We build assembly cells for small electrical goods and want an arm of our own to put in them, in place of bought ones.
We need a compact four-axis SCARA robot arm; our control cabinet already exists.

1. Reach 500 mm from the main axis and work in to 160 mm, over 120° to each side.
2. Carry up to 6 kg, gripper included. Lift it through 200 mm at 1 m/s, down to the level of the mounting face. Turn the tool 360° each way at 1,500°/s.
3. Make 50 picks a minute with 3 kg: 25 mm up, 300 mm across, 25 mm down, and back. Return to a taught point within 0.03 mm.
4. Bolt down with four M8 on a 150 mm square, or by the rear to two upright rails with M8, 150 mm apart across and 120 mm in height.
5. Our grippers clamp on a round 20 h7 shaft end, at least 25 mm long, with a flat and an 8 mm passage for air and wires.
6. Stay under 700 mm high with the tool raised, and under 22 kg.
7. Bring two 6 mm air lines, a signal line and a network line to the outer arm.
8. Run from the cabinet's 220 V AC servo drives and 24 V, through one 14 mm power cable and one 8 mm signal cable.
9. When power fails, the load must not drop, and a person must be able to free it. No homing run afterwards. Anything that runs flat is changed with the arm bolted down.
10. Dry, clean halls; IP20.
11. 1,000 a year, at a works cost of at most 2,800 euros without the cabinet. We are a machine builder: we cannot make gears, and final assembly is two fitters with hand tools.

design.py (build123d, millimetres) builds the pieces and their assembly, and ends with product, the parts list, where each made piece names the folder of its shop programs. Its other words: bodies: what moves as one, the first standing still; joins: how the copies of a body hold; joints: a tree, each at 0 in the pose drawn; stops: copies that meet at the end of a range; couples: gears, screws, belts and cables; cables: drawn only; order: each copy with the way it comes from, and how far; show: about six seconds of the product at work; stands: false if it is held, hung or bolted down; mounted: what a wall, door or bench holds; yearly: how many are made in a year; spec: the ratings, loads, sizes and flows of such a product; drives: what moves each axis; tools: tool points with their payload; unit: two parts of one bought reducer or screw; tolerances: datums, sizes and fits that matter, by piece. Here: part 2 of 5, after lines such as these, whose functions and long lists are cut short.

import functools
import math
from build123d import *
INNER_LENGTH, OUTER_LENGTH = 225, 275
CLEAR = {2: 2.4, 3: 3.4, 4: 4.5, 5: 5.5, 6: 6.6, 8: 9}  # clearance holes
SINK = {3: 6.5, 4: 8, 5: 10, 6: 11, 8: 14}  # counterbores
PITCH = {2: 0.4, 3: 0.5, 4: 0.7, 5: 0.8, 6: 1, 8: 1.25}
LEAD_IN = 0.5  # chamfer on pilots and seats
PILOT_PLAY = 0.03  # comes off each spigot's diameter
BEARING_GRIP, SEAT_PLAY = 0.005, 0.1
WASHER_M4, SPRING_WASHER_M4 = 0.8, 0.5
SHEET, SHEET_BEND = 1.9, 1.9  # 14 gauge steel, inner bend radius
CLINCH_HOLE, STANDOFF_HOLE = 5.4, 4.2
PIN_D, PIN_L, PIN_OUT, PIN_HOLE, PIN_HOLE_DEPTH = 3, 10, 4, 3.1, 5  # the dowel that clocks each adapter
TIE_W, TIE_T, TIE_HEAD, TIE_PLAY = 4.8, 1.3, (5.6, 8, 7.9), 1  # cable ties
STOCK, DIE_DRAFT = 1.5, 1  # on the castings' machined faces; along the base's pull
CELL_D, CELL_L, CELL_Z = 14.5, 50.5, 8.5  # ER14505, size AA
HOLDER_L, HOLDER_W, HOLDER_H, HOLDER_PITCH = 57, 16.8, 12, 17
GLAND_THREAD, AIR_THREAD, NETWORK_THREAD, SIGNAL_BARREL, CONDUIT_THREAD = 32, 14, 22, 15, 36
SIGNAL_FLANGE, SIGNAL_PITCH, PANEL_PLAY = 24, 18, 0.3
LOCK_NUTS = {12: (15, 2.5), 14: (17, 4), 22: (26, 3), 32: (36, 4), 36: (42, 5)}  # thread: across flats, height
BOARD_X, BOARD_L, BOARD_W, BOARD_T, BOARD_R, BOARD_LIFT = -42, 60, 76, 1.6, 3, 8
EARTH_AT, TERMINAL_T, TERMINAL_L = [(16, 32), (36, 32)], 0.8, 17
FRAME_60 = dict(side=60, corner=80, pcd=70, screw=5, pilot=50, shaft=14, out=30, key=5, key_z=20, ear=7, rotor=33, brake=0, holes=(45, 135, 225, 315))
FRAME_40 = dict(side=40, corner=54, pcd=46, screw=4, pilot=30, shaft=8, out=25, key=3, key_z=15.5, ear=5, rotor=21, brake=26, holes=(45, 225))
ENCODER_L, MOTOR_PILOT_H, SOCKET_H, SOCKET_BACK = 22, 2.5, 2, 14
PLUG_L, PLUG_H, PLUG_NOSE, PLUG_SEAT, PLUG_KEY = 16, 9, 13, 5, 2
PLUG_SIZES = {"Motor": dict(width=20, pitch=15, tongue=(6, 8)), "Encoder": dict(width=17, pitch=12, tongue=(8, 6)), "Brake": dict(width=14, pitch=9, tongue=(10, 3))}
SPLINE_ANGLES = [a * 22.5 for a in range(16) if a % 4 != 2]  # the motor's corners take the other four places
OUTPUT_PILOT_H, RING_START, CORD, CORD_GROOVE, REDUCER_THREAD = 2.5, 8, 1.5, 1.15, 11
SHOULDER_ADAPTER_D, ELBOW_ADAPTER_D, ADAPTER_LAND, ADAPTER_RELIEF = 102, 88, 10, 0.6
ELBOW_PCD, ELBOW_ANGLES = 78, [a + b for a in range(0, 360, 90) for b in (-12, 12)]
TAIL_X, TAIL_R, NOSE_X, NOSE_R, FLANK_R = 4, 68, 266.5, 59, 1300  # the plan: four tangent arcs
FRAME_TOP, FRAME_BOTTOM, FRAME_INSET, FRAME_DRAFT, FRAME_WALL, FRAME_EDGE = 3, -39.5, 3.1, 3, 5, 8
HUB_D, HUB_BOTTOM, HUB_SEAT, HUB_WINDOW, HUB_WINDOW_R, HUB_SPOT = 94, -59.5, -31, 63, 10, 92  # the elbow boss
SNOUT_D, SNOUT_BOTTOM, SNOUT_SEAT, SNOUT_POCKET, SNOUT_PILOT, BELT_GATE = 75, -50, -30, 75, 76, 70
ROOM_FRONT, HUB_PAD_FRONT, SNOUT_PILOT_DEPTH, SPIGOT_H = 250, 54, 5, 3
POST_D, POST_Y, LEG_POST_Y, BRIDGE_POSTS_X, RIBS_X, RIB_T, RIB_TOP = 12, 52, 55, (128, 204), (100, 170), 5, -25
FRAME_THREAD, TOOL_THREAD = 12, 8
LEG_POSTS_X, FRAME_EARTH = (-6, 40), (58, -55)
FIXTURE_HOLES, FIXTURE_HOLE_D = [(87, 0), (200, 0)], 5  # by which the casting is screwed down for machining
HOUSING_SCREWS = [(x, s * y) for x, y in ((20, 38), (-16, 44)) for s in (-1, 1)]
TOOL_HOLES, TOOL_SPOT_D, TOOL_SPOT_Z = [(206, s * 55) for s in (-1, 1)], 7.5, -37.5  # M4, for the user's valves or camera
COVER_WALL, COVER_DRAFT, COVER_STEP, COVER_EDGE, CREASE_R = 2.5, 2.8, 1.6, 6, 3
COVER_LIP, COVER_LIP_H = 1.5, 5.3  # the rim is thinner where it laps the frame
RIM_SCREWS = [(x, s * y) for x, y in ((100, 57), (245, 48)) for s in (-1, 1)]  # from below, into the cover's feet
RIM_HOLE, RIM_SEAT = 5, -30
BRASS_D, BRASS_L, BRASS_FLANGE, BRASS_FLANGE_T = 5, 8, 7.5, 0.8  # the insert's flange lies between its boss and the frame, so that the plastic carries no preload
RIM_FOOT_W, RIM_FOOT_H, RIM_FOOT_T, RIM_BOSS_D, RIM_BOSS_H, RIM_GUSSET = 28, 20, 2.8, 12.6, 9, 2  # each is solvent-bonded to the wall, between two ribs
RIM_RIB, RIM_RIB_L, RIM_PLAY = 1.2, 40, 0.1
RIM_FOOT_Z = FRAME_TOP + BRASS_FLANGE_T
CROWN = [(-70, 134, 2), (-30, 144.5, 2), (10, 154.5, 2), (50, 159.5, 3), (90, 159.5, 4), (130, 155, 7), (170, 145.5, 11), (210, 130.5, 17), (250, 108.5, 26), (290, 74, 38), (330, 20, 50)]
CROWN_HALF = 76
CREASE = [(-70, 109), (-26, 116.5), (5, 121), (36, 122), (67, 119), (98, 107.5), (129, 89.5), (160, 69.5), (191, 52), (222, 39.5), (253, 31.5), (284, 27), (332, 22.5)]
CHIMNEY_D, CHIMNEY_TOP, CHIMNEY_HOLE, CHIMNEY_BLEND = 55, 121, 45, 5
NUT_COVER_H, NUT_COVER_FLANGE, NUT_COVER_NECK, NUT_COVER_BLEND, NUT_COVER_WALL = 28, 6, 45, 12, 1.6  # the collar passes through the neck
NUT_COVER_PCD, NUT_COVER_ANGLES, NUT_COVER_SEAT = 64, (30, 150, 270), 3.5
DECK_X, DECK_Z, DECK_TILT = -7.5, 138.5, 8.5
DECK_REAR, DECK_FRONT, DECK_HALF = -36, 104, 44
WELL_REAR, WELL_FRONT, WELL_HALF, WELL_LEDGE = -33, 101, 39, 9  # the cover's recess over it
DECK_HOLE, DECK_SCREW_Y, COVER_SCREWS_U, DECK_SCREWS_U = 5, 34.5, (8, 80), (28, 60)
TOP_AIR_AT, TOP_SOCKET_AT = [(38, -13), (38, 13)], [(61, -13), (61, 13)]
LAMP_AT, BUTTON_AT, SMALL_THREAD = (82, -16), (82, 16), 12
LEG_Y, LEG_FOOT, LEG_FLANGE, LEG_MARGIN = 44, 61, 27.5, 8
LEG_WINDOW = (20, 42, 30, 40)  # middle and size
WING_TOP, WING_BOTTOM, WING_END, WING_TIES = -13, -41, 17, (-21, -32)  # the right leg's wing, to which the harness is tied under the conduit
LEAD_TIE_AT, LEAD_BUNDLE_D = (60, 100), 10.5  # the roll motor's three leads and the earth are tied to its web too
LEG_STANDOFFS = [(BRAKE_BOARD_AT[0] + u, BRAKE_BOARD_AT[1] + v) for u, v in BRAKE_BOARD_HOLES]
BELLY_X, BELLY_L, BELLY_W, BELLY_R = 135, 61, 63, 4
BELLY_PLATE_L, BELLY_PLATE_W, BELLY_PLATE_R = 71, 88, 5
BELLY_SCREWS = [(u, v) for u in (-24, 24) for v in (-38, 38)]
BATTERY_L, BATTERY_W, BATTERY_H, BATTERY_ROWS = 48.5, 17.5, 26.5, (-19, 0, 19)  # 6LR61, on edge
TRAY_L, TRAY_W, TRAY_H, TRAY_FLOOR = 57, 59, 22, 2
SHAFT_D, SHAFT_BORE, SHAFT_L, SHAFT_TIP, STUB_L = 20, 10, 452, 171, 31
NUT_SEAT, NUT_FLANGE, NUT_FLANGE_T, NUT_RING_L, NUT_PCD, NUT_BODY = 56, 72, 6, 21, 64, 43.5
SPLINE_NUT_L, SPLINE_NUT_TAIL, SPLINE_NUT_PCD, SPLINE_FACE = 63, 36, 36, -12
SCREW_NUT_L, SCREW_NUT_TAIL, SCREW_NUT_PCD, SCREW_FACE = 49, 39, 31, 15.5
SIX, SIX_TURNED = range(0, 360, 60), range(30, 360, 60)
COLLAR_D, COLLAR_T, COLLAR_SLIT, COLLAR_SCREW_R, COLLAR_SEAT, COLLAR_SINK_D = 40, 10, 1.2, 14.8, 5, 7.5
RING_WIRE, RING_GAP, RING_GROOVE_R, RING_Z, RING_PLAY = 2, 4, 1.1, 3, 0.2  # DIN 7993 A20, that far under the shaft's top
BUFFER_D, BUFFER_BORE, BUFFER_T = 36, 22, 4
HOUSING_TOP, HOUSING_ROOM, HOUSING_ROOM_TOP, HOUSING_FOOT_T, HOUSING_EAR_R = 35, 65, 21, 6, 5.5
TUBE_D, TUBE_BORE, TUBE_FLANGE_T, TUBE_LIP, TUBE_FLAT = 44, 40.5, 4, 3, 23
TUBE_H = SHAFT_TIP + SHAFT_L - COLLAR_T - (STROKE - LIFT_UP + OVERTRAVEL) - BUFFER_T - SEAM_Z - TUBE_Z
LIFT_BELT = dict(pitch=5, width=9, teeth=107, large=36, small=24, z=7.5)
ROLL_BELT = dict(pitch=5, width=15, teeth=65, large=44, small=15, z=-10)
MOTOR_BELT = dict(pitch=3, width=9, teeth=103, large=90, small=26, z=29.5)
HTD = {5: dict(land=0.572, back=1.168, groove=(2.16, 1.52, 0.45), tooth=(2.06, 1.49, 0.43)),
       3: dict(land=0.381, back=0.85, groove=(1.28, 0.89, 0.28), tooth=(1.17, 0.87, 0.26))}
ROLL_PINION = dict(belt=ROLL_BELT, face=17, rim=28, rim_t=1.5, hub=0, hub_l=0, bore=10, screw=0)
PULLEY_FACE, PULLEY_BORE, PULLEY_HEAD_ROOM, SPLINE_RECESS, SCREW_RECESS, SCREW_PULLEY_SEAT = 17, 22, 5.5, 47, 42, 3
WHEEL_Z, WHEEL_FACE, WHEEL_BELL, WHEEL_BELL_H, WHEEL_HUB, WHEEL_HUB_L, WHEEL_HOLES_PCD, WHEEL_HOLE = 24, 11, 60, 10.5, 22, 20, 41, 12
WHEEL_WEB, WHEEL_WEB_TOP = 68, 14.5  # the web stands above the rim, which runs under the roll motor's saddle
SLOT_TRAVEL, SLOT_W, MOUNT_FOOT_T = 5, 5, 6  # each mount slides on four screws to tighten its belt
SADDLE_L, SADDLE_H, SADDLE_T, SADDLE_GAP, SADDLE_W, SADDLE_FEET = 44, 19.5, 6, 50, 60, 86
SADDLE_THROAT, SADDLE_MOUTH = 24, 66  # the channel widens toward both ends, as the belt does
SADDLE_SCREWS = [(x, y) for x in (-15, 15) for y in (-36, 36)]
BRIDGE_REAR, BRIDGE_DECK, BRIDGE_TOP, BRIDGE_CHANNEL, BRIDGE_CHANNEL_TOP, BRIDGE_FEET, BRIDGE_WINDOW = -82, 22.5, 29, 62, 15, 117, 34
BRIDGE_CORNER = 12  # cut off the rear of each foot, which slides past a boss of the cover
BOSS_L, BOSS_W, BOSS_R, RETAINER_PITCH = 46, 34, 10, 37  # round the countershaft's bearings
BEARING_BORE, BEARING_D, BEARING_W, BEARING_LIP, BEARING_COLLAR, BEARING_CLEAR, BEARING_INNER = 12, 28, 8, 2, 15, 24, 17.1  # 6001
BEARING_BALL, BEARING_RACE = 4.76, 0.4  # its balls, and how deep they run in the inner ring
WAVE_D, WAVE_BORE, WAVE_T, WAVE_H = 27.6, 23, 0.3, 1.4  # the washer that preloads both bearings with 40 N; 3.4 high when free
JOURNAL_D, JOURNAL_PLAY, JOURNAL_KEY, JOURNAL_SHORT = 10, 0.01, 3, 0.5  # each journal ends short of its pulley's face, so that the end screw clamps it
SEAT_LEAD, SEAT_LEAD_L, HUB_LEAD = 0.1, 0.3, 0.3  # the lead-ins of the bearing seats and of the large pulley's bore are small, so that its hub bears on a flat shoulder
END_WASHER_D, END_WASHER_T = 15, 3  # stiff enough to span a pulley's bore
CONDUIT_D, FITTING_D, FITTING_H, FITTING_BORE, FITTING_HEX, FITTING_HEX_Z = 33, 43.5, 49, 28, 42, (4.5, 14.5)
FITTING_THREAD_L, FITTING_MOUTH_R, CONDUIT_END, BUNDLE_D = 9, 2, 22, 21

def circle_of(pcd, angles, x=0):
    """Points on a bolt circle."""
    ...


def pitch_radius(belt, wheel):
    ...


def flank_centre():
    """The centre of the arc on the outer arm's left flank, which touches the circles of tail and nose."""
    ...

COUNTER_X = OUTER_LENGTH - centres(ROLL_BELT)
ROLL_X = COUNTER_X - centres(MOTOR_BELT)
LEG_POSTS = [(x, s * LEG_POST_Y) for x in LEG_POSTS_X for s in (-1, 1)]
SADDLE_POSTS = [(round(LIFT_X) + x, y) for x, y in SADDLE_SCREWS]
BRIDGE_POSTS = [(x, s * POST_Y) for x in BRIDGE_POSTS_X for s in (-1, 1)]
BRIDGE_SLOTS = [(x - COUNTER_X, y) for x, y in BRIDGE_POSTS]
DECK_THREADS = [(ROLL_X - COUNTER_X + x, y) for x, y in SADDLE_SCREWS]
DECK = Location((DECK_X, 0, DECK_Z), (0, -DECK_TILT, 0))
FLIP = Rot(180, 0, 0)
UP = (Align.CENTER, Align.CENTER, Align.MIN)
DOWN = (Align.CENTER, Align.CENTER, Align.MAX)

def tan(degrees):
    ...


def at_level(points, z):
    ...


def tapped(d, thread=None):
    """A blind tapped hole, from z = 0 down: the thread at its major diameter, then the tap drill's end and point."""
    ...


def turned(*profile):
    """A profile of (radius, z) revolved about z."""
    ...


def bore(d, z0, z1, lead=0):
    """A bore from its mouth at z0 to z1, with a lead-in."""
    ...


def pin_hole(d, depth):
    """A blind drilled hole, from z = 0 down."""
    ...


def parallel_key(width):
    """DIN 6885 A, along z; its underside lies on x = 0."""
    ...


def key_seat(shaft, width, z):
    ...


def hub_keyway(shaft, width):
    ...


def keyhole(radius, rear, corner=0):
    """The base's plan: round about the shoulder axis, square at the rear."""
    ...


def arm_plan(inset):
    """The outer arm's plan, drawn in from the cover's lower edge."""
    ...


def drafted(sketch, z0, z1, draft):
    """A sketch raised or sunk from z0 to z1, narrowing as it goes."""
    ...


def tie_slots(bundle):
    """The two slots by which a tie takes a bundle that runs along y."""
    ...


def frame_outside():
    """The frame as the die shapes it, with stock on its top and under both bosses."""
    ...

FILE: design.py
@functools.cache
def frame_room():
    """The tray inside the frame, with its posts, ribs, the spline nut's boss and the thick floor over the elbow."""
    floor, top = FRAME_BOTTOM + FRAME_WALL, FRAME_TOP + STOCK
    with BuildSketch() as plan:
        add(arm_plan(FRAME_INSET + FRAME_WALL))
        split(bisect_by=Plane.YZ.offset(ROOM_FRONT), keep=Keep.BOTTOM)
        fillet(plan.vertices().group_by(Axis.X)[-1], 8)
    with BuildSketch() as post:
        with Locations((0, 12)):
            SlotCenterToCenter(24, POST_D + 2 * (top - floor) * tan(2), rotation=90)
    with BuildPart() as room:
        add(drafted(plan.sketch, top, floor, FRAME_DRAFT))
        fillet(room.edges().group_by(Axis.Z)[0], 3)
        with Locations(*[Pos(x, y) * Rot(0, 0, 180 * (y < 0)) for x, y in LEG_POSTS + BRIDGE_POSTS + RIM_SCREWS + [FRAME_EARTH]]):
            add(drafted(post.sketch, floor - 1, top + 1, 2), mode=Mode.SUBTRACT)
        with Locations(*at_level(SADDLE_POSTS, floor - 1)):
            Cone(POST_D / 2 + (top - floor) * tan(2) - 1, POST_D / 2 - 1, top - floor + 2, align=UP, mode=Mode.SUBTRACT)
        with Locations((OUTER_LENGTH, 0, floor - 1)):
            Cone(SNOUT_POCKET / 2 - 0.2, SNOUT_POCKET / 2 - 0.5, SNOUT_SEAT + STOCK - floor + 1, align=UP, mode=Mode.SUBTRACT)
        with BuildSketch(Plane.XZ):
            Polygon((-80, floor - 1), (HUB_PAD_FRONT + 6, floor - 1), (HUB_PAD_FRONT, HUB_SEAT + STOCK), (-80, HUB_SEAT + STOCK), align=None)
            for x in RIBS_X:
                Polygon((x - RIB_T / 2 - 0.5, floor - 1), (x + RIB_T / 2 + 0.5, floor - 1), (x + RIB_T / 2 - 0.5, RIB_TOP), (x - RIB_T / 2 + 0.5, RIB_TOP), align=None)
        extrude(amount=80, both=True, mode=Mode.SUBTRACT)
        add(drafted(belly_opening(), floor + 1, FRAME_BOTTOM - 1, 2))
    return room.part


def belly_opening():
    """The opening through which the brakes' battery is changed."""
    with BuildSketch() as opening:
        with Locations((BELLY_X, 0)):
            RectangleRounded(BELLY_L, BELLY_W, BELLY_R)
    return opening.sketch


def battery_hatch_flat():
    with BuildSketch() as flat:
        RectangleRounded(BELLY_PLATE_L, BELLY_PLATE_W, BELLY_PLATE_R)
        with Locations(*BELLY_SCREWS):
            Circle(CLEAR[3] / 2, mode=Mode.SUBTRACT)
    return flat.sketch


def make_battery_hatch():
    with BuildPart() as plate:
        extrude(battery_hatch_flat(), amount=SHEET)
    return plate.part


def snout_pocket():
    """The room for the spline pulley, and the gate by which its belt leaves."""
    with BuildSketch() as pocket:
        with Locations((OUTER_LENGTH, 0)):
            Circle(SNOUT_POCKET / 2)
            with Locations((-25, 0)):
                RectangleRounded(50, BELT_GATE, 10)
    return pocket.sketch


def make_outer_arm_frame():
    hub_face = HUB_BOTTOM + MOTOR_PILOT_H
    with BuildPart() as frame:
        add(frame_outside())
        add(frame_room(), mode=Mode.SUBTRACT)
        split(bisect_by=Plane.XY.offset(FRAME_TOP), keep=Keep.BOTTOM)
        split(bisect_by=Plane.XY.offset(HUB_BOTTOM), keep=Keep.TOP)
        # elbow: the adapter's pilot, the motor's window and the seat of the screws
        add(bore(ELBOW_ADAPTER_D, HUB_BOTTOM, hub_face, LEAD_IN), mode=Mode.SUBTRACT)
        add(bore(HUB_SPOT, HUB_SEAT + STOCK + 1, HUB_SEAT), mode=Mode.SUBTRACT)
        with BuildSketch(Plane.XY.offset(hub_face)):
            RectangleRounded(HUB_WINDOW, HUB_WINDOW, HUB_WINDOW_R)
            with Locations(*circle_of(ELBOW_PCD, ELBOW_ANGLES)):
                Circle(CLEAR[5] / 2)
        extrude(amount=HUB_SEAT - hub_face, mode=Mode.SUBTRACT)
        with Locations(Pos(-ELBOW_PCD / 2, 0, hub_face) * FLIP):
            add(pin_hole(PIN_HOLE, PIN_HOLE_DEPTH), mode=Mode.SUBTRACT)
        # nose: the spline nut's seat and the pilot of the screw nut housing
        with BuildSketch(Plane.XY.offset(SNOUT_SEAT)):
            add(snout_pocket())
        extrude(amount=FRAME_TOP - SNOUT_SEAT, mode=Mode.SUBTRACT)
        with Locations((OUTER_LENGTH, 0)):
            add(bore(SNOUT_D + 5, SNOUT_BOTTOM, SNOUT_BOTTOM - 2 * STOCK), mode=Mode.SUBTRACT)
            add(bore(NUT_SEAT, SNOUT_SEAT, SNOUT_BOTTOM, LEAD_IN), mode=Mode.SUBTRACT)
            add(bore(SNOUT_PILOT, FRAME_TOP, FRAME_TOP - SNOUT_PILOT_DEPTH, LEAD_IN), mode=Mode.SUBTRACT)
        with Locations(*[Pos(x, y, FRAME_BOTTOM) * FLIP for x, y in RIM_SCREWS]):
            CounterBoreHole(RIM_HOLE / 2, SINK[4] / 2, RIM_SEAT - FRAME_BOTTOM, FRAME_TOP - FRAME_BOTTOM)
        with Locations(*at_level(LEG_POSTS + SADDLE_POSTS + BRIDGE_POSTS + [FRAME_EARTH] + [(OUTER_LENGTH + x, y) for x, y in HOUSING_SCREWS], FRAME_TOP),
                       *at_level(circle_of(NUT_PCD, SIX, OUTER_LENGTH), SNOUT_SEAT)):
            add(tapped(4, FRAME_THREAD), mode=Mode.SUBTRACT)
        with Locations(*at_level(circle_of(NUT_PCD, SIX, OUTER_LENGTH), SNOUT_SEAT)):  # these are drilled through from below
            Cylinder((4 - PITCH[4]) / 2, SNOUT_SEAT - SNOUT_BOTTOM, align=DOWN, mode=Mode.SUBTRACT)
        with Locations(*[Pos(x, y, SNOUT_BOTTOM) * FLIP for x, y in circle_of(NUT_COVER_PCD, NUT_COVER_ANGLES, OUTER_LENGTH)]):
            add(tapped(3), mode=Mode.SUBTRACT)
        with Locations(*at_level(FIXTURE_HOLES, FRAME_BOTTOM)):
            Cylinder(FIXTURE_HOLE_D / 2, FRAME_WALL, align=UP, mode=Mode.SUBTRACT)
        with Locations(*[(BELLY_X + u, v, FRAME_BOTTOM) for u, v in BELLY_SCREWS]):  # M3
            Cylinder(1.5, FRAME_WALL, align=UP, mode=Mode.SUBTRACT)
        with Locations(*[Pos(x, y, TOOL_SPOT_Z) * FLIP for x, y in TOOL_HOLES]):
            Cylinder(TOOL_SPOT_D / 2, 3, align=UP, mode=Mode.SUBTRACT)
            add(tapped(4, TOOL_THREAD), mode=Mode.SUBTRACT)
    return frame.part


@functools.cache
def nut_cover_form(wall):
    """The lower nut cover as a solid, or the room inside it. It hangs from z = 0."""
    rim, neck = SNOUT_D / 2 - 0.2 - wall, NUT_COVER_NECK / 2 - wall
    floor, blend = -NUT_COVER_FLANGE + wall, NUT_COVER_BLEND + wall
    with BuildPart() as form:
        with BuildSketch(Plane.XZ):
            with BuildLine():
                Polyline((neck + 0.2, floor - blend), (neck, -NUT_COVER_H), (0, -NUT_COVER_H), (0, 0), (rim, 0), (rim - 0.15, floor), (neck + 0.2 + blend, floor))
                RadiusArc((neck + 0.2 + blend, floor), (neck + 0.2, floor - blend), -blend)
            make_face()
        revolve(axis=Axis.Z)
    return form.part


@functools.cache
def nut_cover_room():
    with BuildPart() as room:
        add(nut_cover_form(NUT_COVER_WALL))
        with Locations(*circle_of(NUT_COVER_PCD, NUT_COVER_ANGLES)):
            Cone(4.9, 4.7, 10, align=DOWN, mode=Mode.SUBTRACT)
    return room.part


@functools.cache
def nut_cover_openings():
    with BuildPart() as openings:
        with Locations(*circle_of(NUT_COVER_PCD, NUT_COVER_ANGLES)):
            add(turned((0, 0), (CLEAR[3] / 2, 0), (CLEAR[3] / 2 + 0.05, -NUT_COVER_SEAT), (SINK[3] / 2, -NUT_COVER_SEAT), (SINK[3] / 2 + 0.15, -10), (0, -10)))
    return openings.part


def make_nut_cover():
    with BuildPart() as cover:
        add(nut_cover_form(0))
        add(nut_cover_room(), mode=Mode.SUBTRACT)
        add(nut_cover_openings(), mode=Mode.SUBTRACT)
    return cover.part


# ================================================================ Cover
def under_crown(wall):
    """All that lies under the cover's crown, or a wall's thickness further in."""
    with BuildPart() as roof:
        for k, (x, z, fall) in enumerate(CROWN):
            before, after = CROWN[max(k - 1, 0)], CROWN[min(k + 1, len(CROWN) - 1)]
            slope = (after[1] - before[1]) / (after[0] - before[0])
            middle, side = wall * math.hypot(1, slope), wall * math.hypot(1, slope, 2.5 * fall / CROWN_HALF)
            row = [(s * CROWN_HALF, z - middle - (fall + side - middle) * share) for s, share in ((-1, 1), (-0.5, -0.4), (0, 0.2), (0.5, -0.4), (1, 1))]
            with BuildSketch(Plane.YZ.offset(x)):
                with BuildLine():
                    Bezier(*row)
                    Polyline(row[-1], (CROWN_HALF, -60), (-CROWN_HALF, -60), row[0])
                make_face()
        loft()
    return roof.part


def well_plan(inset):
    """The recess over the top panel, seen from above."""
    with BuildSketch() as plan:
        with Locations((DECK_X + (WELL_REAR + WELL_FRONT) / 2, 0)):
            Rectangle(WELL_FRONT - WELL_REAR - 2 * inset, 2 * (WELL_HALF - inset))
        fillet(plan.vertices().group_by(Axis.X)[0], 32 - inset)
        fillet(plan.vertices().group_by(Axis.X)[-1], 16 - inset)
    return plan.sketch


def skirt(wall):
    """Below the crease the cover stands a step proud."""
    crease = [(x, z - 1.5 * wall) for x, z in CREASE]
    with BuildPart() as lower:
        with BuildSketch(Plane.XZ.offset(-CROWN_HALF)):
            with BuildLine():
                Spline(*crease)
                Polyline(crease[-1], (crease[-1][0], -5), (crease[0][0], -5), crease[0])
            make_face()
        extrude(amount=2 * CROWN_HALF, dir=(0, -1, 0))
        add(drafted(arm_plan(wall), 0, 175, COVER_DRAFT), mode=Mode.INTERSECT)
        if not wall:
            fillet(lower.faces().filter_by(GeomType.EXTRUSION).edges(), CREASE_R)
    return lower.part


@functools.cache
def cover_form(wall):
    """The cover as a solid, or the room inside it."""
    with BuildPart() as form:
        add(drafted(arm_plan(COVER_STEP + wall), 0, 175, COVER_DRAFT))
        add(under_crown(wall), mode=Mode.INTERSECT)
        fillet(form.faces().filter_by(GeomType.BSPLINE).edges(), COVER_EDGE - wall)
        with Locations((OUTER_LENGTH, 0, CHIMNEY_TOP - wall)):  # the shaft's chimney
            Cone(CHIMNEY_D / 2 - wall + 100 * tan(COVER_DRAFT), CHIMNEY_D / 2 - wall, 100, align=DOWN)
        chimney = form.faces().filter_by(GeomType.CONE).sort_by(SortBy.AREA)[0]
        fillet(chimney.edges().filter_by(GeomType.BSPLINE), CHIMNEY_BLEND + wall)
        add(skirt(wall))
        with BuildPart(mode=Mode.SUBTRACT):  # the recess, with its floor on the top panel
            add(drafted(well_plan(-wall - 1), 175, 120, 2))
            split(bisect_by=Plane(DECK).offset(COVER_WALL - wall), keep=Keep.TOP)
    return form.part


@functools.cache
def cover_openings():
    """What the mould's cavity shuts off against the core."""
    with BuildPart() as openings:
        add(drafted(well_plan(WELL_LEDGE - 1.5), 175, 120, 3))
        with Locations((DECK * Pos(0, 0, FITTING_H - 5)).position):  # the cover is lifted over the leaning conduit fitting
            Cone(FITTING_D / 2 + 0.5, FITTING_D / 2 + 3.5, 55, align=DOWN)
        split(bisect_by=Plane(DECK).offset(-1), keep=Keep.TOP)
        with Locations((OUTER_LENGTH, 0, CHIMNEY_TOP + 1)):
            Cone(CHIMNEY_HOLE / 2, CHIMNEY_HOLE / 2 + 0.3, COVER_WALL + 2, align=DOWN)
        for places, d in ((COVER_SCREWS_U, CLEAR[4] + 0.7), (DECK_SCREWS_U, 9)):  # its own screws, and room for the heads of the panel's
            with Locations(*[(DECK * Pos(u, s * DECK_SCREW_Y, COVER_WALL / 2)).position for u in places for s in (-1, 1)]):
                Cone(d / 2 - 0.1, d / 2 + 0.1, COVER_WALL + 2)
    return openings.part


def foot_place(x, y):
    """A foot's place over the frame; its y axis stands square to the cover's wall."""
    lean = math.degrees(math.atan2(x - flank_centre().X, abs(y) - flank_centre().Y))
    return Pos(x, y, RIM_FOOT_Z) * Rot(0, 0, -lean if y > 0 else 180 + lean)


RIM_FEET = [foot_place(x, y) for x, y in RIM_SCREWS]
RIM_WALL = FLANK_R - (Vector(RIM_SCREWS[1]) - flank_centre()).length - COVER_WALL - RIM_FOOT_Z * tan(COVER_DRAFT)  # from a foot's screw to the wall
RIM_STEP = COVER_LIP_H - RIM_FOOT_Z


def foot_ribs():
    """Two ribs that locate a foot. They run out into the leaning wall, so that the core draws."""
    with BuildSketch() as plan:
        with Locations(*[(s * ((RIM_FOOT_W + RIM_RIB) / 2 + RIM_PLAY), RIM_WALL - RIM_RIB / 2) for s in (-1, 1)]):
            Rectangle(RIM_RIB, 2 * RIM_RIB)
    with BuildPart() as ribs:
        with BuildSketch(Plane.XY.offset(RIM_STEP)):
            add(plan.sketch)
        extrude(amount=RIM_RIB_L, taper=-0.6)
    return ribs.part


@functools.cache
def cover_room():
    with BuildPart() as room:
        add(cover_form(COVER_WALL))
        with Locations(*RIM_FEET):
            add(foot_ribs(), mode=Mode.SUBTRACT)
        add(drafted(arm_plan(COVER_LIP), 0, COVER_LIP_H, COVER_DRAFT))
    return room.part


def make_cover():
    with BuildPart() as cover:
        add(cover_form(0))
        add(cover_room(), mode=Mode.SUBTRACT)
        add(cover_openings(), mode=Mode.SUBTRACT)
    return cover.part


@functools.cache
def foot_form():
    """A plate that lies on the cover's wall, a ledge on which the rim's step stands, and a boss on a gusset."""
    back, ledge, slope = RIM_WALL - RIM_PLAY, COVER_WALL - COVER_LIP - 2 * RIM_PLAY, tan(COVER_DRAFT)
    front = back - RIM_FOOT_T
    with BuildSketch() as plan:
        Rectangle(RIM_FOOT_W, 4 * RIM_WALL)
    with BuildSketch() as gusset:
        Rectangle(RIM_GUSSET, front + 1, align=(Align.CENTER, Align.MIN))
    with BuildPart() as foot:
        with BuildSketch(Plane.YZ):
            Polygon((front, 0), (back + ledge, 0), (back + ledge - RIM_STEP * slope, RIM_STEP), (back - RIM_STEP * slope, RIM_STEP),
                    (back - RIM_FOOT_H * slope, RIM_FOOT_H), (front + RIM_FOOT_H * tan(0.6), RIM_FOOT_H), align=None)
        extrude(amount=RIM_FOOT_W, both=True)
        add(drafted(plan.sketch, 0, RIM_FOOT_H + 1, 0.6), mode=Mode.INTERSECT)
        add(drafted(gusset.sketch, 0, RIM_BOSS_H, 0.6))
        Cone(RIM_BOSS_D / 2, RIM_BOSS_D / 2 - RIM_BOSS_H * tan(0.6), RIM_BOSS_H, align=UP)
    return foot.part


def foot_hole():
    """The heat-set insert's hole, tapered about the catalogue's size; the insert is drawn without its knurl"""
    r = BRASS_D / 2 + (BRASS_L - BRASS_FLANGE_T) / 2 * tan(0.6)
    return turned((0, 0), (r, 0), (r - RIM_BOSS_H * tan(0.6), RIM_BOSS_H), (0, RIM_BOSS_H))


def make_cover_foot():
    with BuildPart() as foot:
        add(foot_form())
        add(foot_hole(), mode=Mode.SUBTRACT)
    return foot.part


# ================================================================ Top panel and its legs
def top_panel_flat():
    with BuildSketch() as flat:
        with Locations(((DECK_REAR + DECK_FRONT) / 2, 0)):
            Rectangle(DECK_FRONT - DECK_REAR, 2 * DECK_HALF)
        fillet(flat.vertices().group_by(Axis.X)[0], 34)
        fillet(flat.vertices().group_by(Axis.X)[-1], 16)
        with Locations(*[(u, s * DECK_SCREW_Y) for u in COVER_SCREWS_U + DECK_SCREWS_U for s in (-1, 1)]):
            Circle(DECK_HOLE / 2, mode=Mode.SUBTRACT)
        for places, thread in (([(0, 0)], CONDUIT_THREAD), (TOP_AIR_AT, AIR_THREAD), (TOP_SOCKET_AT + [LAMP_AT, BUTTON_AT], SMALL_THREAD)):
            with Locations(*places):
                Circle((thread + PANEL_PLAY) / 2, mode=Mode.SUBTRACT)
    return flat.sketch


def make_top_panel():
    with BuildPart() as panel:
        extrude(top_panel_flat(), amount=SHEET)
    return panel.part


def bent_edge(corner, web, flange):
    """The section of one bend from its outer corner: to the end of the flange along x, and to the bend's end along y, the way of web."""
    (x, y), way, r = corner, math.copysign(1, flange - corner[0]), SHEET_BEND + SHEET
    with BuildSketch() as section:
        with BuildLine():
            Polyline((x + way * r, y + web * SHEET), (flange, y + web * SHEET), (flange, y), (x + way * r, y))
            TangentArc((x + way * r, y), (x, y + web * r), tangent=(-way, 0))
            Line((x, y + web * r), (x + way * SHEET, y + web * r))
            TangentArc((x + way * SHEET, y + web * r), (x + way * r, y + web * SHEET), tangent=(0, -web))
        make_face()
    return section.sketch


LEG_FOOT_X = (LEG_POSTS_X[0] - LEG_MARGIN, LEG_POSTS_X[1] + LEG_MARGIN)
LEG_TOP_U = (COVER_SCREWS_U[0] - LEG_MARGIN, COVER_SCREWS_U[1] + LEG_MARGIN)


def leg_web():
    """The corners of the leg's web between its two bends, as (x, z)."""
    r = SHEET_BEND + SHEET
    top = lambda u, down: tuple((DECK * Pos(u, 0, -SHEET - r - down)).position)[::2]
    return [(LEG_FOOT_X[0], FRAME_TOP + r), (LEG_FOOT_X[1], FRAME_TOP + r), (LEG_FOOT_X[1], FRAME_TOP + r + LEG_MARGIN), top(LEG_TOP_U[1], LEG_MARGIN),
            top(LEG_TOP_U[1], 0), top(LEG_TOP_U[0], 0), top(LEG_TOP_U[0], LEG_MARGIN), (LEG_FOOT_X[0], FRAME_TOP + r + LEG_MARGIN)]


def make_left_harness_leg():
    with BuildPart() as leg:
        with BuildSketch(Plane.XZ.offset(-LEG_Y - SHEET)):
            Polygon(*leg_web(), align=None)
            with Locations(LEG_WINDOW[:2]):
                RectangleRounded(*LEG_WINDOW[2:], 10, mode=Mode.SUBTRACT)
            with Locations(*LEG_STANDOFFS):
                Circle(STANDOFF_HOLE / 2, mode=Mode.SUBTRACT)
        extrude(amount=SHEET, dir=(0, -1, 0))
        with BuildSketch(Plane.YZ.offset(LEG_FOOT_X[0])):
            add(bent_edge((LEG_Y, FRAME_TOP), 1, LEG_FOOT))
        extrude(amount=LEG_FOOT_X[1] - LEG_FOOT_X[0], dir=(1, 0, 0))
        with BuildSketch(section := Plane(DECK * Location(Plane.YZ.offset(LEG_TOP_U[0])))):
            add(bent_edge((LEG_Y + SHEET, -SHEET), -1, LEG_FLANGE))
        extrude(amount=LEG_TOP_U[1] - LEG_TOP_U[0], dir=section.z_dir)
        with Locations(*[(x, LEG_POST_Y, FRAME_TOP) for x in LEG_POSTS_X]):
            Cylinder(DECK_HOLE / 2, SHEET, align=UP, mode=Mode.SUBTRACT)
        with Locations(*[DECK * Pos(u, DECK_SCREW_Y, -SHEET) for u in COVER_SCREWS_U + DECK_SCREWS_U]):
            Cylinder(CLINCH_HOLE / 2, SHEET, align=DOWN, mode=Mode.SUBTRACT)
    return leg.part


WING_ROOT = SHEET_BEND - BUNDLE_D / 2  # where the wing's bend leaves the web, from the conduit's axis


def make_right_harness_leg():
    with BuildPart() as leg:
        add(make_left_harness_leg())
        mirror(about=Plane.XZ, mode=Mode.REPLACE)
        with BuildSketch(Plane(DECK).offset(WING_BOTTOM)):
            add(bent_edge((-BUNDLE_D / 2 - SHEET, -LEG_Y - SHEET), 1, LEG_MARGIN))
            with Locations((-BUNDLE_D / 2, WING_END)):
                Rectangle(SHEET, WING_END + LEG_Y - SHEET_BEND, align=Align.MAX)
        extrude(amount=WING_TOP - WING_BOTTOM, dir=Plane(DECK).z_dir)
        with BuildSketch(Plane(DECK * Location(Plane.YZ))):
            with Locations(*[(0, z) for z in WING_TIES]):
                add(tie_slots(BUNDLE_D))
        extrude(amount=BUNDLE_D, both=True, mode=Mode.SUBTRACT)
        with BuildSketch(Plane.XZ.offset(LEG_Y)):
            with Locations(LEAD_TIE_AT):
                add(tie_slots(LEAD_BUNDLE_D), rotation=90)
        extrude(amount=SHEET, both=True, mode=Mode.SUBTRACT)
    return leg.part


# ================================================================ Lift and roll drives
def pulley_diameter(belt, wheel):
    """Over the teeth."""
    return 2 * (pitch_radius(belt, wheel) - HTD[belt["pitch"]]["land"])


def pulley_teeth(belt, wheel):
    """A pulley's section: the belt maker's round HTD grooves, one toward +x, between lands with rounded edges."""
    tip, (depth, radius, edge) = pulley_diameter(belt, wheel) / 2, HTD[belt["pitch"]]["groove"]
    with BuildSketch() as section:
        Circle(tip)
        with PolarLocations(tip - depth + radius, belt[wheel]):
            Circle(radius, mode=Mode.SUBTRACT)
        fillet(section.vertices(), edge)
    return section.sketch


def nut_pulley_bore(seat, recess):
    """From the pulley's face on the nut inward: the pilot, the web and the room for the screws' heads; as (radius, z)."""
    return [(NUT_BODY / 2 + LEAD_IN, 0), (NUT_BODY / 2, LEAD_IN), (NUT_BODY / 2, seat), (PULLEY_BORE / 2, seat),
            (PULLEY_BORE / 2, PULLEY_FACE - PULLEY_HEAD_ROOM), (recess / 2, PULLEY_FACE - PULLEY_HEAD_ROOM), (recess / 2, PULLEY_FACE)]


def nut_pulley(belt, seat, recess, pcd):
    with BuildPart() as pulley:
        extrude(pulley_teeth(belt, "large"), amount=PULLEY_FACE, dir=(0, 0, 1))
        add(turned((0, 0), *nut_pulley_bore(seat, recess), (0, PULLEY_FACE)), mode=Mode.SUBTRACT)
        with Locations(*circle_of(pcd, SIX)):
            Cylinder(CLEAR[5] / 2, PULLEY_FACE, align=UP, mode=Mode.SUBTRACT)
    return pulley.part


SPLINE_PULLEY_SEAT = SPLINE_FACE - (ROLL_BELT["z"] - PULLEY_FACE / 2)


def make_spline_nut_pulley():
    return nut_pulley(ROLL_BELT, SPLINE_PULLEY_SEAT, SPLINE_RECESS, SPLINE_NUT_PCD)


def make_screw_nut_pulley():
    return nut_pulley(LIFT_BELT, SCREW_PULLEY_SEAT, SCREW_RECESS, SCREW_NUT_PCD)


WHEEL_H = WHEEL_BELL_H + WHEEL_HUB_L


def wheel_profile():
    """From the hub's end, over the web, down to the rim."""
    hub, web, c = WHEEL_HUB / 2, WHEEL_WEB / 2, LEAD_IN
    return [(hub - c, WHEEL_H), (hub, WHEEL_H - c), (hub, WHEEL_WEB_TOP), (web - c, WHEEL_WEB_TOP), (web, WHEEL_WEB_TOP - c), (web, WHEEL_FACE)]


def make_countershaft_pulley():
    """A bell that reaches down over the bearings' boss, so that its belt runs close under the motor's flange."""
    with BuildPart() as pulley:
        extrude(pulley_teeth(MOTOR_BELT, "large"), amount=WHEEL_FACE, dir=(0, 0, 1))
        add(turned((0, 0), (0, WHEEL_H), *wheel_profile(), (WHEEL_WEB / 2, 0)))
        add(bore(WHEEL_BELL, 0, WHEEL_BELL_H, LEAD_IN), mode=Mode.SUBTRACT)
        add(bore(JOURNAL_D, WHEEL_BELL_H, WHEEL_H, HUB_LEAD), mode=Mode.SUBTRACT)
        add(hub_keyway(JOURNAL_D, JOURNAL_KEY), mode=Mode.SUBTRACT)
        with Locations(*circle_of(WHEEL_HOLES_PCD, SIX)):
            Cylinder(WHEEL_HOLE / 2, WHEEL_WEB_TOP, align=UP, mode=Mode.SUBTRACT)
    return pulley.part


PINION_HALF = ROLL_PINION["face"] / 2 + ROLL_PINION["rim_t"]
COUNTER_HUBS = [(ROLL_BELT["z"] - PINION_HALF, ROLL_BELT["z"] + PINION_HALF), (WHEEL_Z + WHEEL_BELL_H, WHEEL_Z + WHEEL_H)]
COUNTER_BOTTOM, COUNTER_TOP = COUNTER_HUBS[0][0] + JOURNAL_SHORT, COUNTER_HUBS[1][1] - JOURNAL_SHORT
COUNTER_KEYS = [key_seat(JOURNAL_D, JOURNAL_KEY, sum(hub) / 2) for hub in COUNTER_HUBS]

BEARING_Z = (FRAME_TOP + BEARING_LIP, BRIDGE_TOP - WAVE_H - BEARING_W)


def countershaft_profile():
    end, seat, collar, c = (JOURNAL_D - JOURNAL_PLAY) / 2, (BEARING_BORE + BEARING_GRIP) / 2, BEARING_COLLAR / 2, LEAD_IN
    low, high = COUNTER_HUBS[0][1], COUNTER_HUBS[1][0]
    return [(end - c, COUNTER_BOTTOM), (end, COUNTER_BOTTOM + c), (end, low), (seat - SEAT_LEAD, low), (seat, low + SEAT_LEAD_L), (seat, BEARING_Z[0] + BEARING_W), (collar, BEARING_Z[0] + BEARING_W),
            (collar, BEARING_Z[1]), (seat, BEARING_Z[1]), (seat, high - SEAT_LEAD_L), (seat - SEAT_LEAD, high), (end, high), (end, COUNTER_TOP - c), (end - c, COUNTER_TOP)]


def make_countershaft():
    with BuildPart() as shaft:
        add(turned((0, COUNTER_BOTTOM), *countershaft_profile(), (0, COUNTER_TOP)))
        with Locations(*COUNTER_KEYS):
            add(parallel_key(JOURNAL_KEY), mode=Mode.SUBTRACT)
        with Locations(Pos(0, 0, COUNTER_BOTTOM) * FLIP, Pos(0, 0, COUNTER_TOP)):
            add(tapped(4), mode=Mode.SUBTRACT)
    return shaft.part


def make_end_washer():
    with BuildPart() as washer:
        Cylinder(END_WASHER_D / 2, END_WASHER_T, align=UP)
        chamfer(washer.edges().group_by(Axis.Z)[-1], LEAD_IN)
        Cylinder(CLEAR[4] / 2, END_WASHER_T, align=UP, mode=Mode.SUBTRACT)
    return washer.part


def slots(screws):
    """The four slots in which a mount slides to tighten its belt."""
    with BuildSketch() as four:
        with Locations(*screws):
            SlotCenterToCenter(SLOT_TRAVEL, SLOT_W)
    return four.sketch


def bearing_boss():
    with BuildSketch() as boss:
        RectangleRounded(BOSS_L, BOSS_W, BOSS_R)
    return boss.sketch


def bridge_plan():
    with BuildSketch() as plan:
        with Locations((BRIDGE_REAR, 0)):
            Rectangle(BOSS_L / 2 - BRIDGE_REAR, BRIDGE_FEET, align=(Align.MIN, Align.CENTER))
        chamfer(plan.vertices().group_by(Axis.X)[0], BRIDGE_CORNER)
    return plan.sketch


def make_countershaft_housing():
    """A bridge over the lift belt. The roll motor stands on its deck, so the first stage keeps its tension when the bridge is moved or lifted off."""
    from_rear = (Align.MIN, Align.CENTER, Align.MIN)
    with BuildPart() as bridge:
        with BuildSketch(Plane.XY.offset(FRAME_TOP)):
            add(bridge_plan())
        extrude(amount=MOUNT_FOOT_T)
        with Locations((BRIDGE_REAR, 0, FRAME_TOP)):
            Box(BOSS_L / 2 - BRIDGE_REAR, SADDLE_FEET, BRIDGE_DECK - FRAME_TOP, align=from_rear)
            Box(BOSS_L / 2 - BRIDGE_REAR, BRIDGE_CHANNEL, BRIDGE_CHANNEL_TOP - FRAME_TOP, align=from_rear, mode=Mode.SUBTRACT)
        with BuildSketch(Plane.XY.offset(FRAME_TOP)):
            add(bearing_boss())
        extrude(amount=BRIDGE_TOP - FRAME_TOP)
        extrude(slots(BRIDGE_SLOTS), amount=BRIDGE_TOP, mode=Mode.SUBTRACT)
        with Locations((ROLL_X - COUNTER_X, 0)):
            add(bore(BRIDGE_WINDOW, BRIDGE_DECK, BRIDGE_CHANNEL_TOP), mode=Mode.SUBTRACT)
        add(bore(BEARING_D, BRIDGE_TOP, BEARING_Z[0], LEAD_IN), mode=Mode.SUBTRACT)
        add(bore(BEARING_CLEAR, BRIDGE_TOP, FRAME_TOP), mode=Mode.SUBTRACT)
        with Locations(*at_level(circle_of(RETAINER_PITCH, (0, 180)), BRIDGE_TOP)):
            add(tapped(4), mode=Mode.SUBTRACT)
        with Locations(*at_level(DECK_THREADS, BRIDGE_DECK)):
            add(tapped(4, FRAME_THREAD), mode=Mode.SUBTRACT)
    return bridge.part


def bearing_retainer_flat():
    with BuildSketch() as flat:
        add(bearing_boss())
        Circle(BEARING_CLEAR / 2, mode=Mode.SUBTRACT)
        with Locations(*circle_of(RETAINER_PITCH, (0, 180))):
            Circle(CLEAR[4] / 2, mode=Mode.SUBTRACT)
    return flat.sketch


def make_bearing_retainer():
    with BuildPart() as retainer:
        extrude(bearing_retainer_flat(), amount=SHEET)
    return retainer.part


SADDLE_THREADS = circle_of(FRAME_40["pcd"], range(45, 360, 90))  # twice the motor's two, so that it goes on with its sockets to any side


def saddle_wall(side):
    """One side of the belt's channel, along x."""
    return [(s * length / 2, side * width / 2) for s, length, width in
            ((-1, SADDLE_L, SADDLE_MOUTH), (-1, SADDLE_THROAT, SADDLE_GAP), (1, SADDLE_THROAT, SADDLE_GAP), (1, SADDLE_L, SADDLE_MOUTH))]


def make_motor_saddle():
    """The lift motor and the roll motor each stand on one, shaft down; it also leads their heat into the frame."""
    with BuildPart() as saddle:
        Box(SADDLE_L, SADDLE_FEET, MOUNT_FOOT_T, align=UP)
        Box(SADDLE_L, SADDLE_W, SADDLE_H, align=UP)
        with BuildSketch():
            Polygon(*saddle_wall(-1), *saddle_wall(1)[::-1], align=None)
        extrude(amount=SADDLE_H - SADDLE_T, mode=Mode.SUBTRACT)
        extrude(slots(SADDLE_SCREWS), amount=MOUNT_FOOT_T, mode=Mode.SUBTRACT)
        add(bore(FRAME_40["pilot"], SADDLE_H, SADDLE_H - SADDLE_T, LEAD_IN), mode=Mode.SUBTRACT)
        with Locations(*at_level(SADDLE_THREADS, SADDLE_H)):  # M4
            Cylinder(2, SADDLE_T, align=DOWN, mode=Mode.SUBTRACT)
    return saddle.part


def housing_foot():
    with BuildSketch() as foot:
        Circle(SNOUT_PILOT / 2 + 1)
        with BuildSketch(mode=Mode.PRIVATE) as ears:
            Polygon(*[HOUSING_SCREWS[k] for k in (0, 1, 3, 2)], align=None)
            offset(amount=HOUSING_EAR_R)
        add(ears.sketch)
        fillet([v for v in foot.vertices() if abs(Vector(v).length - SNOUT_PILOT / 2 - 1) < 0.001 and abs(v.Y) > 1], 7)
    return foot.sketch


def housing_room():
    """The room for the screw nut's pulley, open to the rear for its belt."""
    with BuildSketch() as room:
        with Locations((-25, 0)):
            SlotCenterToCenter(50, HOUSING_ROOM)
    return room.sketch


def make_screw_nut_housing():
    r, c, low = (SNOUT_PILOT - PILOT_PLAY) / 2, LEAD_IN, FRAME_TOP - SPIGOT_H
    with BuildPart() as housing:
        add(turned((0, low), (r - c, low), (r, low + c), (r, FRAME_TOP), (SNOUT_PILOT / 2, FRAME_TOP), (SNOUT_PILOT / 2, HOUSING_TOP), (0, HOUSING_TOP)))
        with BuildSketch(Plane.XY.offset(FRAME_TOP)):
            add(housing_foot())
            with Locations(*HOUSING_SCREWS):
                Circle(CLEAR[4] / 2, mode=Mode.SUBTRACT)
        extrude(amount=HOUSING_FOOT_T)
        extrude(housing_room(), amount=HOUSING_ROOM_TOP, mode=Mode.SUBTRACT)
        add(bore(NUT_SEAT, HOUSING_TOP, HOUSING_ROOM_TOP, LEAD_IN), mode=Mode.SUBTRACT)
        with Locations(*at_level(circle_of(NUT_PCD, SIX_TURNED), HOUSING_TOP)):
            add(tapped(4), mode=Mode.SUBTRACT)
    return housing.part


def make_stroke_stop_tube():
    """It rises in the chimney and carries the buffer on which the upper collar lands."""
    r, room = TUBE_D / 2, TUBE_BORE / 2
    with BuildPart() as tube:
        add(turned((room, 0), (NUT_FLANGE / 2, 0), (NUT_FLANGE / 2, TUBE_FLANGE_T), (r, TUBE_FLANGE_T), (r, TUBE_H), (BUFFER_BORE / 2, TUBE_H), (BUFFER_BORE / 2, TUBE_H - TUBE_LIP), (room, TUBE_H - TUBE_LIP)))
        split(bisect_by=Plane.YZ.offset(TUBE_FLAT), keep=Keep.BOTTOM)
        with Locations(*circle_of(NUT_PCD, SIX_TURNED[1:5])):
            Cylinder(CLEAR[4] / 2, TUBE_FLANGE_T, align=UP, mode=Mode.SUBTRACT)
    return tube.part


def make_stroke_buffer():
    with BuildPart() as buffer:
        with BuildSketch():
            Circle(BUFFER_D / 2)
            Circle(BUFFER_BORE / 2, mode=Mode.SUBTRACT)
        extrude(amount=BUFFER_T)
    return buffer.part


COLLAR_SCREW = Pos(COLLAR_SCREW_R, -COLLAR_SEAT, COLLAR_T / 2) * Rot(90, 0, 0)


def collar_bore():
    """From the top down: the recess that hoops the snap ring in its groove and bears on it, then the clamping bore."""
    hole, recess, floor, c = SHAFT_D / 2, (SHAFT_D + RING_WIRE + RING_PLAY) / 2, COLLAR_T - RING_Z - RING_WIRE / 2, LEAD_IN
    return [(recess + c, COLLAR_T), (recess, COLLAR_T - c), (recess, floor + RING_WIRE / 4), (hole + RING_WIRE / 4, floor), (hole, floor), (hole, c), (hole + c, 0)]


def make_stop_collar():
    r, c = COLLAR_D / 2, LEAD_IN
    with BuildPart() as collar:
        add(turned((r - c, 0), (r, c), (r, COLLAR_T - c), (r - c, COLLAR_T), *collar_bore()))
        Box(COLLAR_D, COLLAR_SLIT, COLLAR_T, align=(Align.MIN, Align.CENTER, Align.MIN), mode=Mode.SUBTRACT)
        with BuildSketch(Plane(COLLAR_SCREW)):  # the head's notch
            with Locations((5, 0)):
                SlotCenterToCenter(10, COLLAR_SINK_D)
        extrude(amount=r, mode=Mode.SUBTRACT)
        with Locations(COLLAR_SCREW):
            Cylinder(CLEAR[4] / 2, COLLAR_SEAT, align=DOWN, mode=Mode.SUBTRACT)
            Cylinder(2, COLLAR_D, align=DOWN, mode=Mode.SUBTRACT)  # M4
    return collar.part


# ================================================================ Bought: screws and small parts
def with_socket(head, top, key, depth):
    with BuildPart() as screw:
        add(head)
        with BuildSketch(Plane.XY.offset(top)):
            RegularPolygon(key / 2, 6, major_radius=False)
        extrude(amount=-depth, mode=Mode.SUBTRACT)
    return screw.part


def shank(d, length):
    return [(0, -length), (0.38 * d, -length), (d / 2, 0.12 * d - length), (d / 2, 0)]


@functools.cache
def cap_screw(d, length):  # ISO 4762
    head, key = {2: (1.9, 1.5), 3: (2.75, 2.5), 4: (3.5, 3), 5: (4.25, 4), 6: (5, 5), 8: (6.5, 6)}[d]
    return with_socket(turned(*shank(d, length), (head, 0), (head, 0.9 * d), (0.9 * head, d), (0, d)), d, key, 0.55 * d)


@functools.cache
def button_screw(d, length):  # ISO 7380
    head, high, key = {3: (2.85, 1.65, 2), 4: (3.8, 2.2, 2.5)}[d]
    with BuildPart() as screw:
        with BuildSketch(Plane.XZ):
            with BuildLine():
                Polyline((0.42 * head, high), (0, high), *shank(d, length), (head, 0), (head, 0.15 * high))
                RadiusArc((head, 0.15 * high), (0.42 * head, high), -1.2 * head)
            make_face()
        revolve(axis=Axis.Z)
    return with_socket(screw.part, high, key, 0.6 * high)


@functools.cache
def pan_screw(d, length):  # ISO 7045
    with BuildPart() as screw:
        add(turned(*shank(d, length), (d, 0), (d, 0.36 * d), (0.6 * d, 0.8 * d), (0, 0.8 * d)))
        with Locations(*[Pos(0, 0, 0.8 * d) * Rot(0, 0, a) for a in (0, 90)]):
            Box(d, d / 4, d / 2, align=DOWN, mode=Mode.SUBTRACT)
    return screw.part


def set_screw(d, length):  # ISO 4026
    return with_socket(turned(*shank(d, length), (0, 0)), 0, d / 2, 0.4 * length)


def ring(outside, inside, z0, z1):
    return turned((inside / 2, z0), (outside / 2, z0), (outside / 2, z1), (inside / 2, z1))


def make_washer():  # ISO 7089 M4
    return ring(9, 4.3, 0, WASHER_M4)


def make_dowel():  # ISO 2338
    r, c = PIN_D / 2, PIN_D / 10
    return turned((0, 0), (r - c, 0), (r, c), (r, PIN_L - c), (r - c, PIN_L), (0, PIN_L))


def make_brass_insert():
    r, flange = BRASS_D / 2, BRASS_FLANGE / 2
    return turned((2, 0), (flange, 0), (flange, -BRASS_FLANGE_T), (r, -BRASS_FLANGE_T), (r, -BRASS_L), (2, -BRASS_L))


def make_snap_ring():  # DIN 7993 A
    gap = math.degrees(2 * math.asin(RING_GAP / SHAFT_D))
    with BuildPart() as wire:
        Torus(SHAFT_D / 2, RING_WIRE / 2, major_angle=360 - gap, rotation=(0, 0, gap / 2))
    return wire.part


def make_spring_washer():  # DIN 137 M4, drawn pressed flat
    return ring(9, 4.3, 0, SPRING_WASHER_M4)


def make_clinch_nut():
    return turned((2, -0.9), (CLINCH_HOLE / 2, -0.9), (CLINCH_HOLE / 2, 0), (3.95, 0), (3.95, 2), (2, 2))


def make_standoff():
    return ring(STANDOFF_HOLE, 3, 0, BOARD_LIFT)


def ball_track(play):
    """The row of balls, which keeps the two rings together."""
    with BuildPart() as track:
        with Locations((0, 0, BEARING_W / 2)):
            Torus((BEARING_INNER + BEARING_BALL) / 2 - BEARING_RACE, BEARING_BALL / 2 + play)
    return track.part


def make_bearing_inner_ring():  # 6001; balls and seals are drawn as one with the outer ring
    with BuildPart() as inner:
        add(ring(BEARING_INNER, BEARING_BORE, 0, BEARING_W))
        add(ball_track(0.03), mode=Mode.SUBTRACT)
    return inner.part


def make_bearing_outer_ring():
    r, seal = BEARING_D / 2, BEARING_INNER / 2 + 0.05
    with BuildPart() as outer:
        add(turned((seal, 0.3), (r - 2, 0.3), (r - 2, 0), (r, 0), (r, BEARING_W), (r - 2, BEARING_W), (r - 2, BEARING_W - 0.3), (seal, BEARING_W - 0.3)))
        add(ball_track(0))
    return outer.part


def make_wave_washer():
    """Three waves, at their working height."""
    wave = (WAVE_H - WAVE_T) / 2
    rims = [Edge.make_spline([(x, y, wave + wave * math.cos(3 * math.atan2(y, x))) for x, y in circle_of(d, range(0, 360, 10))], periodic=True) for d in (WAVE_BORE, WAVE_D)]
    with BuildPart() as washer:
        extrude(Face.make_surface_from_curves(*rims), amount=WAVE_T, dir=(0, 0, 1))
    return washer.part


def cable_tie(bundle):
    """Drawn tight round a bundle on the z axis and the land of sheet behind it, at -x, with its tail cut off."""
    r, back = bundle / 2, -bundle / 2 - SHEET
    with BuildPart() as tie:
        with BuildSketch():
            add(keyhole(r + TIE_T, back - TIE_T, TIE_T))
            add(keyhole(r, back), mode=Mode.SUBTRACT)
        extrude(amount=TIE_W / 2, both=True)
        with Locations((back, 0)):
            Box(*TIE_HEAD, align=(Align.MAX, Align.CENTER, Align.CENTER))
    return tie.part


def o_ring(inside):
    with BuildPart() as seal:
        Torus((inside + CORD) / 2, CORD / 2)
    return seal.part


def hexagon(across, z0, z1, hole):
    with BuildPart() as nut:
        with BuildSketch(Plane.XY.offset(z0)):
            RegularPolygon(across / 2, 6, major_radius=False, rotation=30)
            Circle(hole / 2, mode=Mode.SUBTRACT)
        extrude(amount=z1 - z0)
    return nut.part


def lock_nut(thread):
    """Drawn behind the panel, whose outer face is z = 0."""
    across, high = LOCK_NUTS[thread]
    return hexagon(across, -SHEET - high, -SHEET, thread)


def make_ring_terminal():
    with BuildPart() as terminal:
        with BuildSketch():
            Circle(4)
            with Locations((6, 0)):
                Rectangle(12, 4)
            Circle(2.15, mode=Mode.SUBTRACT)
        extrude(amount=TERMINAL_T)
        with BuildSketch(Plane.YZ.offset(8)):
            with Locations((0, 2.6)):
                Circle(2.5)
                Circle(1.4, mode=Mode.SUBTRACT)
        extrude(amount=TERMINAL_L - 8)
    return terminal.part


def make_cell():
    with BuildPart() as cell:
        Cylinder(CELL_D / 2, CELL_L, rotation=(0, 90, 0))
        fillet(cell.edges().filter_by(GeomType.CIRCLE), 0.8)
    return cell.part


def make_release_battery():
    """Its holder lies on z = 0; the three blocks, which are changed singly, are drawn as one with it"""
    with BuildPart() as block:
        Box(BATTERY_L, BATTERY_W, BATTERY_H, align=UP)
        fillet(block.edges().filter_by(Axis.X), 2)
    with BuildPart() as battery:
        with BuildSketch():
            RectangleRounded(TRAY_L, TRAY_W, 1)
        extrude(amount=TRAY_H)
        with Locations(*[(0, y, TRAY_FLOOR) for y in BATTERY_ROWS]):
            add(block.part)
    return battery.part


def make_cell_holder():
    """It lies on z = 0, and grips the cell between its sides and its contacts, which are drawn as one with it"""
    with BuildPart() as holder:
        with BuildSketch():
            RectangleRounded(HOLDER_L, HOLDER_W, 1)
        extrude(amount=HOLDER_H)
        with BuildSketch(Plane.YZ):
            with Locations((0, CELL_Z + CELL_D / 2)):
                SlotCenterToCenter(CELL_D, CELL_D - 0.04, rotation=90)
        extrude(amount=CELL_L / 2 - 0.02, both=True, mode=Mode.SUBTRACT)
    return holder.part


# ================================================================ Bought: servo motors. The flange lies on z = 0, the shaft points up, the sockets face -x.
def motor_section(frame, relieved):
    with BuildSketch() as section:
        Rectangle(frame["side"], frame["side"])
        Circle(frame["corner"] / 2, mode=Mode.INTERSECT)
        if relieved:
            with PolarLocations(frame["pcd"] / 2 + 10, 4, 45):
                SlotCenterToCenter(20, SINK[frame["screw"]] + 0.5, mode=Mode.SUBTRACT)
        else:
            with Locations(*circle_of(frame["pcd"], frame["holes"])):
                Circle(CLEAR[frame["screw"]] / 2, mode=Mode.SUBTRACT)
    return section.sketch


def socket_place(frame, z):
    """On a socket's face: z points out of the motor, y along its axis."""
    return Location(Plane((-frame["side"] / 2 - SOCKET_H, 0, z), x_dir=(0, -1, 0), z_dir=(-1, 0, 0)))


def sockets(frame, length):
    """Where the socket for each kind of plug is."""
    heights = {"Motor": SOCKET_BACK - length, "Encoder": -length - frame["brake"] - ENCODER_L / 2, **({"Brake": -length - frame["brake"] / 2} if frame["brake"] else {})}
    return {kind: socket_place(frame, z) for kind, z in heights.items()}


def plug_screws(kind):
    return [(0, s * PLUG_SIZES[kind]["pitch"] / 2) for s in (-1, 1)]


def with_socket_pad(body, frame, length, kind):
    with BuildPart() as part:
        add(body)
        with Locations(sockets(frame, length)[kind]):
            Box(PLUG_L, PLUG_SIZES[kind]["width"], SOCKET_H + 1, align=DOWN)
            with Locations((PLUG_KEY, 0)):  # off centre, so that the plug goes in one way only
                Box(*PLUG_SIZES[kind]["tongue"], SOCKET_H, align=DOWN, mode=Mode.SUBTRACT)
            with Locations(*plug_screws(kind)):
                Cylinder(1, 4.5, align=DOWN, mode=Mode.SUBTRACT)
    return part.part


def rotor_profile(frame, length, play):
    """The rotor between its two journals; with play, the room that it turns in."""
    journal, core, gap = frame["shaft"] / 2 + 1.5 + play / 10, frame["rotor"] / 2 + play, play / 5
    end = -length - frame["brake"]
    return [(0, MOTOR_PILOT_H), (journal, MOTOR_PILOT_H), (journal, gap - 11), (core, gap - 11), (core, 13 - length - gap), (journal, 13 - length - gap), (journal, end), (0, end)]


def motor_stator(frame, length):
    with BuildPart() as case:
        extrude(motor_section(frame, False), amount=-frame["ear"])
        extrude(motor_section(frame, True), amount=-length)
        Cylinder((frame["pilot"] - 0.02) / 2, MOTOR_PILOT_H, align=UP)
        add(turned(*rotor_profile(frame, length, 0.5)), mode=Mode.SUBTRACT)
    return with_socket_pad(case.part, frame, length, "Motor")


def motor_brake(frame, length):
    """The holding brake that is built in between stator and encoder; its disc and springs stay undrawn."""
    with BuildPart() as case:
        with BuildSketch(Plane.XY.offset(-length)):
            add(motor_section(frame, True))
        extrude(amount=-frame["brake"])
        add(turned(*rotor_profile(frame, length, 0.5)), mode=Mode.SUBTRACT)
    return with_socket_pad(case.part, frame, length, "Brake")


def motor_encoder(frame, length):
    end = -length - frame["brake"]
    with BuildPart() as cap:
        with BuildSketch(Plane.XY.offset(end)):
            add(motor_section(frame, True))
        extrude(amount=-ENCODER_L)
        add(bore(frame["rotor"], end, end - 12), mode=Mode.SUBTRACT)
    return with_socket_pad(cap.part, frame, length, "Encoder")


def motor_key(frame):
    return key_seat(frame["shaft"], frame["key"], frame["key_z"])


def motor_rotor(frame, length):
    r, out, end = frame["shaft"] / 2 - 0.005, frame["out"], -length - frame["brake"]
    with BuildPart() as rotor:
        add(turned(*rotor_profile(frame, length, 0)))
        add(turned((0, 0), (r, 0), (r, out - LEAD_IN), (r - LEAD_IN, out), (0, out)))
        add(bore(6, end, end - 6))
        add(bore(frame["rotor"] - 3, end - 6, end - 7))  # the code disc
        with Locations(motor_key(frame)):
            add(parallel_key(frame["key"]), mode=Mode.SUBTRACT)
        if frame is FRAME_60:
            add(bore(4, out, out - 10), mode=Mode.SUBTRACT)
    return rotor.part


def servo_plug(kind):
    """It sits on a socket's face; the cable leaves toward +x."""
    with BuildPart() as plug:
        Box(PLUG_L, PLUG_SIZES[kind]["width"], PLUG_H, align=UP)
        fillet(plug.edges().filter_by(Axis.Z), 2)
        with BuildSketch(Plane.YZ.offset(PLUG_L / 2)):
            with Locations((0, PLUG_H / 2)):
                Circle(4)
        extrude(amount=PLUG_NOSE - PLUG_L / 2)
        with Locations((PLUG_KEY, 0)):
            Box(*[side - 0.2 for side in PLUG_SIZES[kind]["tongue"]], SOCKET_H - 0.2, align=DOWN)
        with Locations(*plug_screws(kind)):
            Cylinder(CLEAR[2] / 2, PLUG_H, align=UP, mode=Mode.SUBTRACT)
            with Locations((0, 0, PLUG_SEAT)):
                Box(4.6, 5, PLUG_H, align=UP, mode=Mode.SUBTRACT)
    return plug.part


# ================================================================ Bought: strain wave units. The circular spline lies on z = 0, the output looks up.
def roller_race(size, play):
    """The row of crossed rollers, as the ring that it sweeps."""
    r, z, half = size["spline"] / 2 + play, (RING_START + size["height"] - 5) / 2, 4 + play
    return [(r, z - half), (r + half, z), (r, z + half)]


def cord_groove(inside, z, way):
    return ring(inside + 2 * CORD + 0.9, inside - 0.3, z, z + way * CORD_GROOVE)


def circular_spline(size):
    r, teeth, top = size["spline"] / 2 - 0.01, size["teeth"] / 2, size["height"] - 5
    with BuildPart() as spline:
        add(turned((teeth, 0), (r - 0.3, 0), (r, 0.3), *roller_race(size, -0.01), (r, top), (teeth + 1, top), (teeth + 1, 13), (teeth, 13)))
        add(cord_groove(size["seals"][0], 0, 1), mode=Mode.SUBTRACT)
        with Locations(*circle_of(size["spline_pcd"], SPLINE_ANGLES)):
            Cylinder(size["screw"] / 2, REDUCER_THREAD, align=UP, mode=Mode.SUBTRACT)
    return spline.part
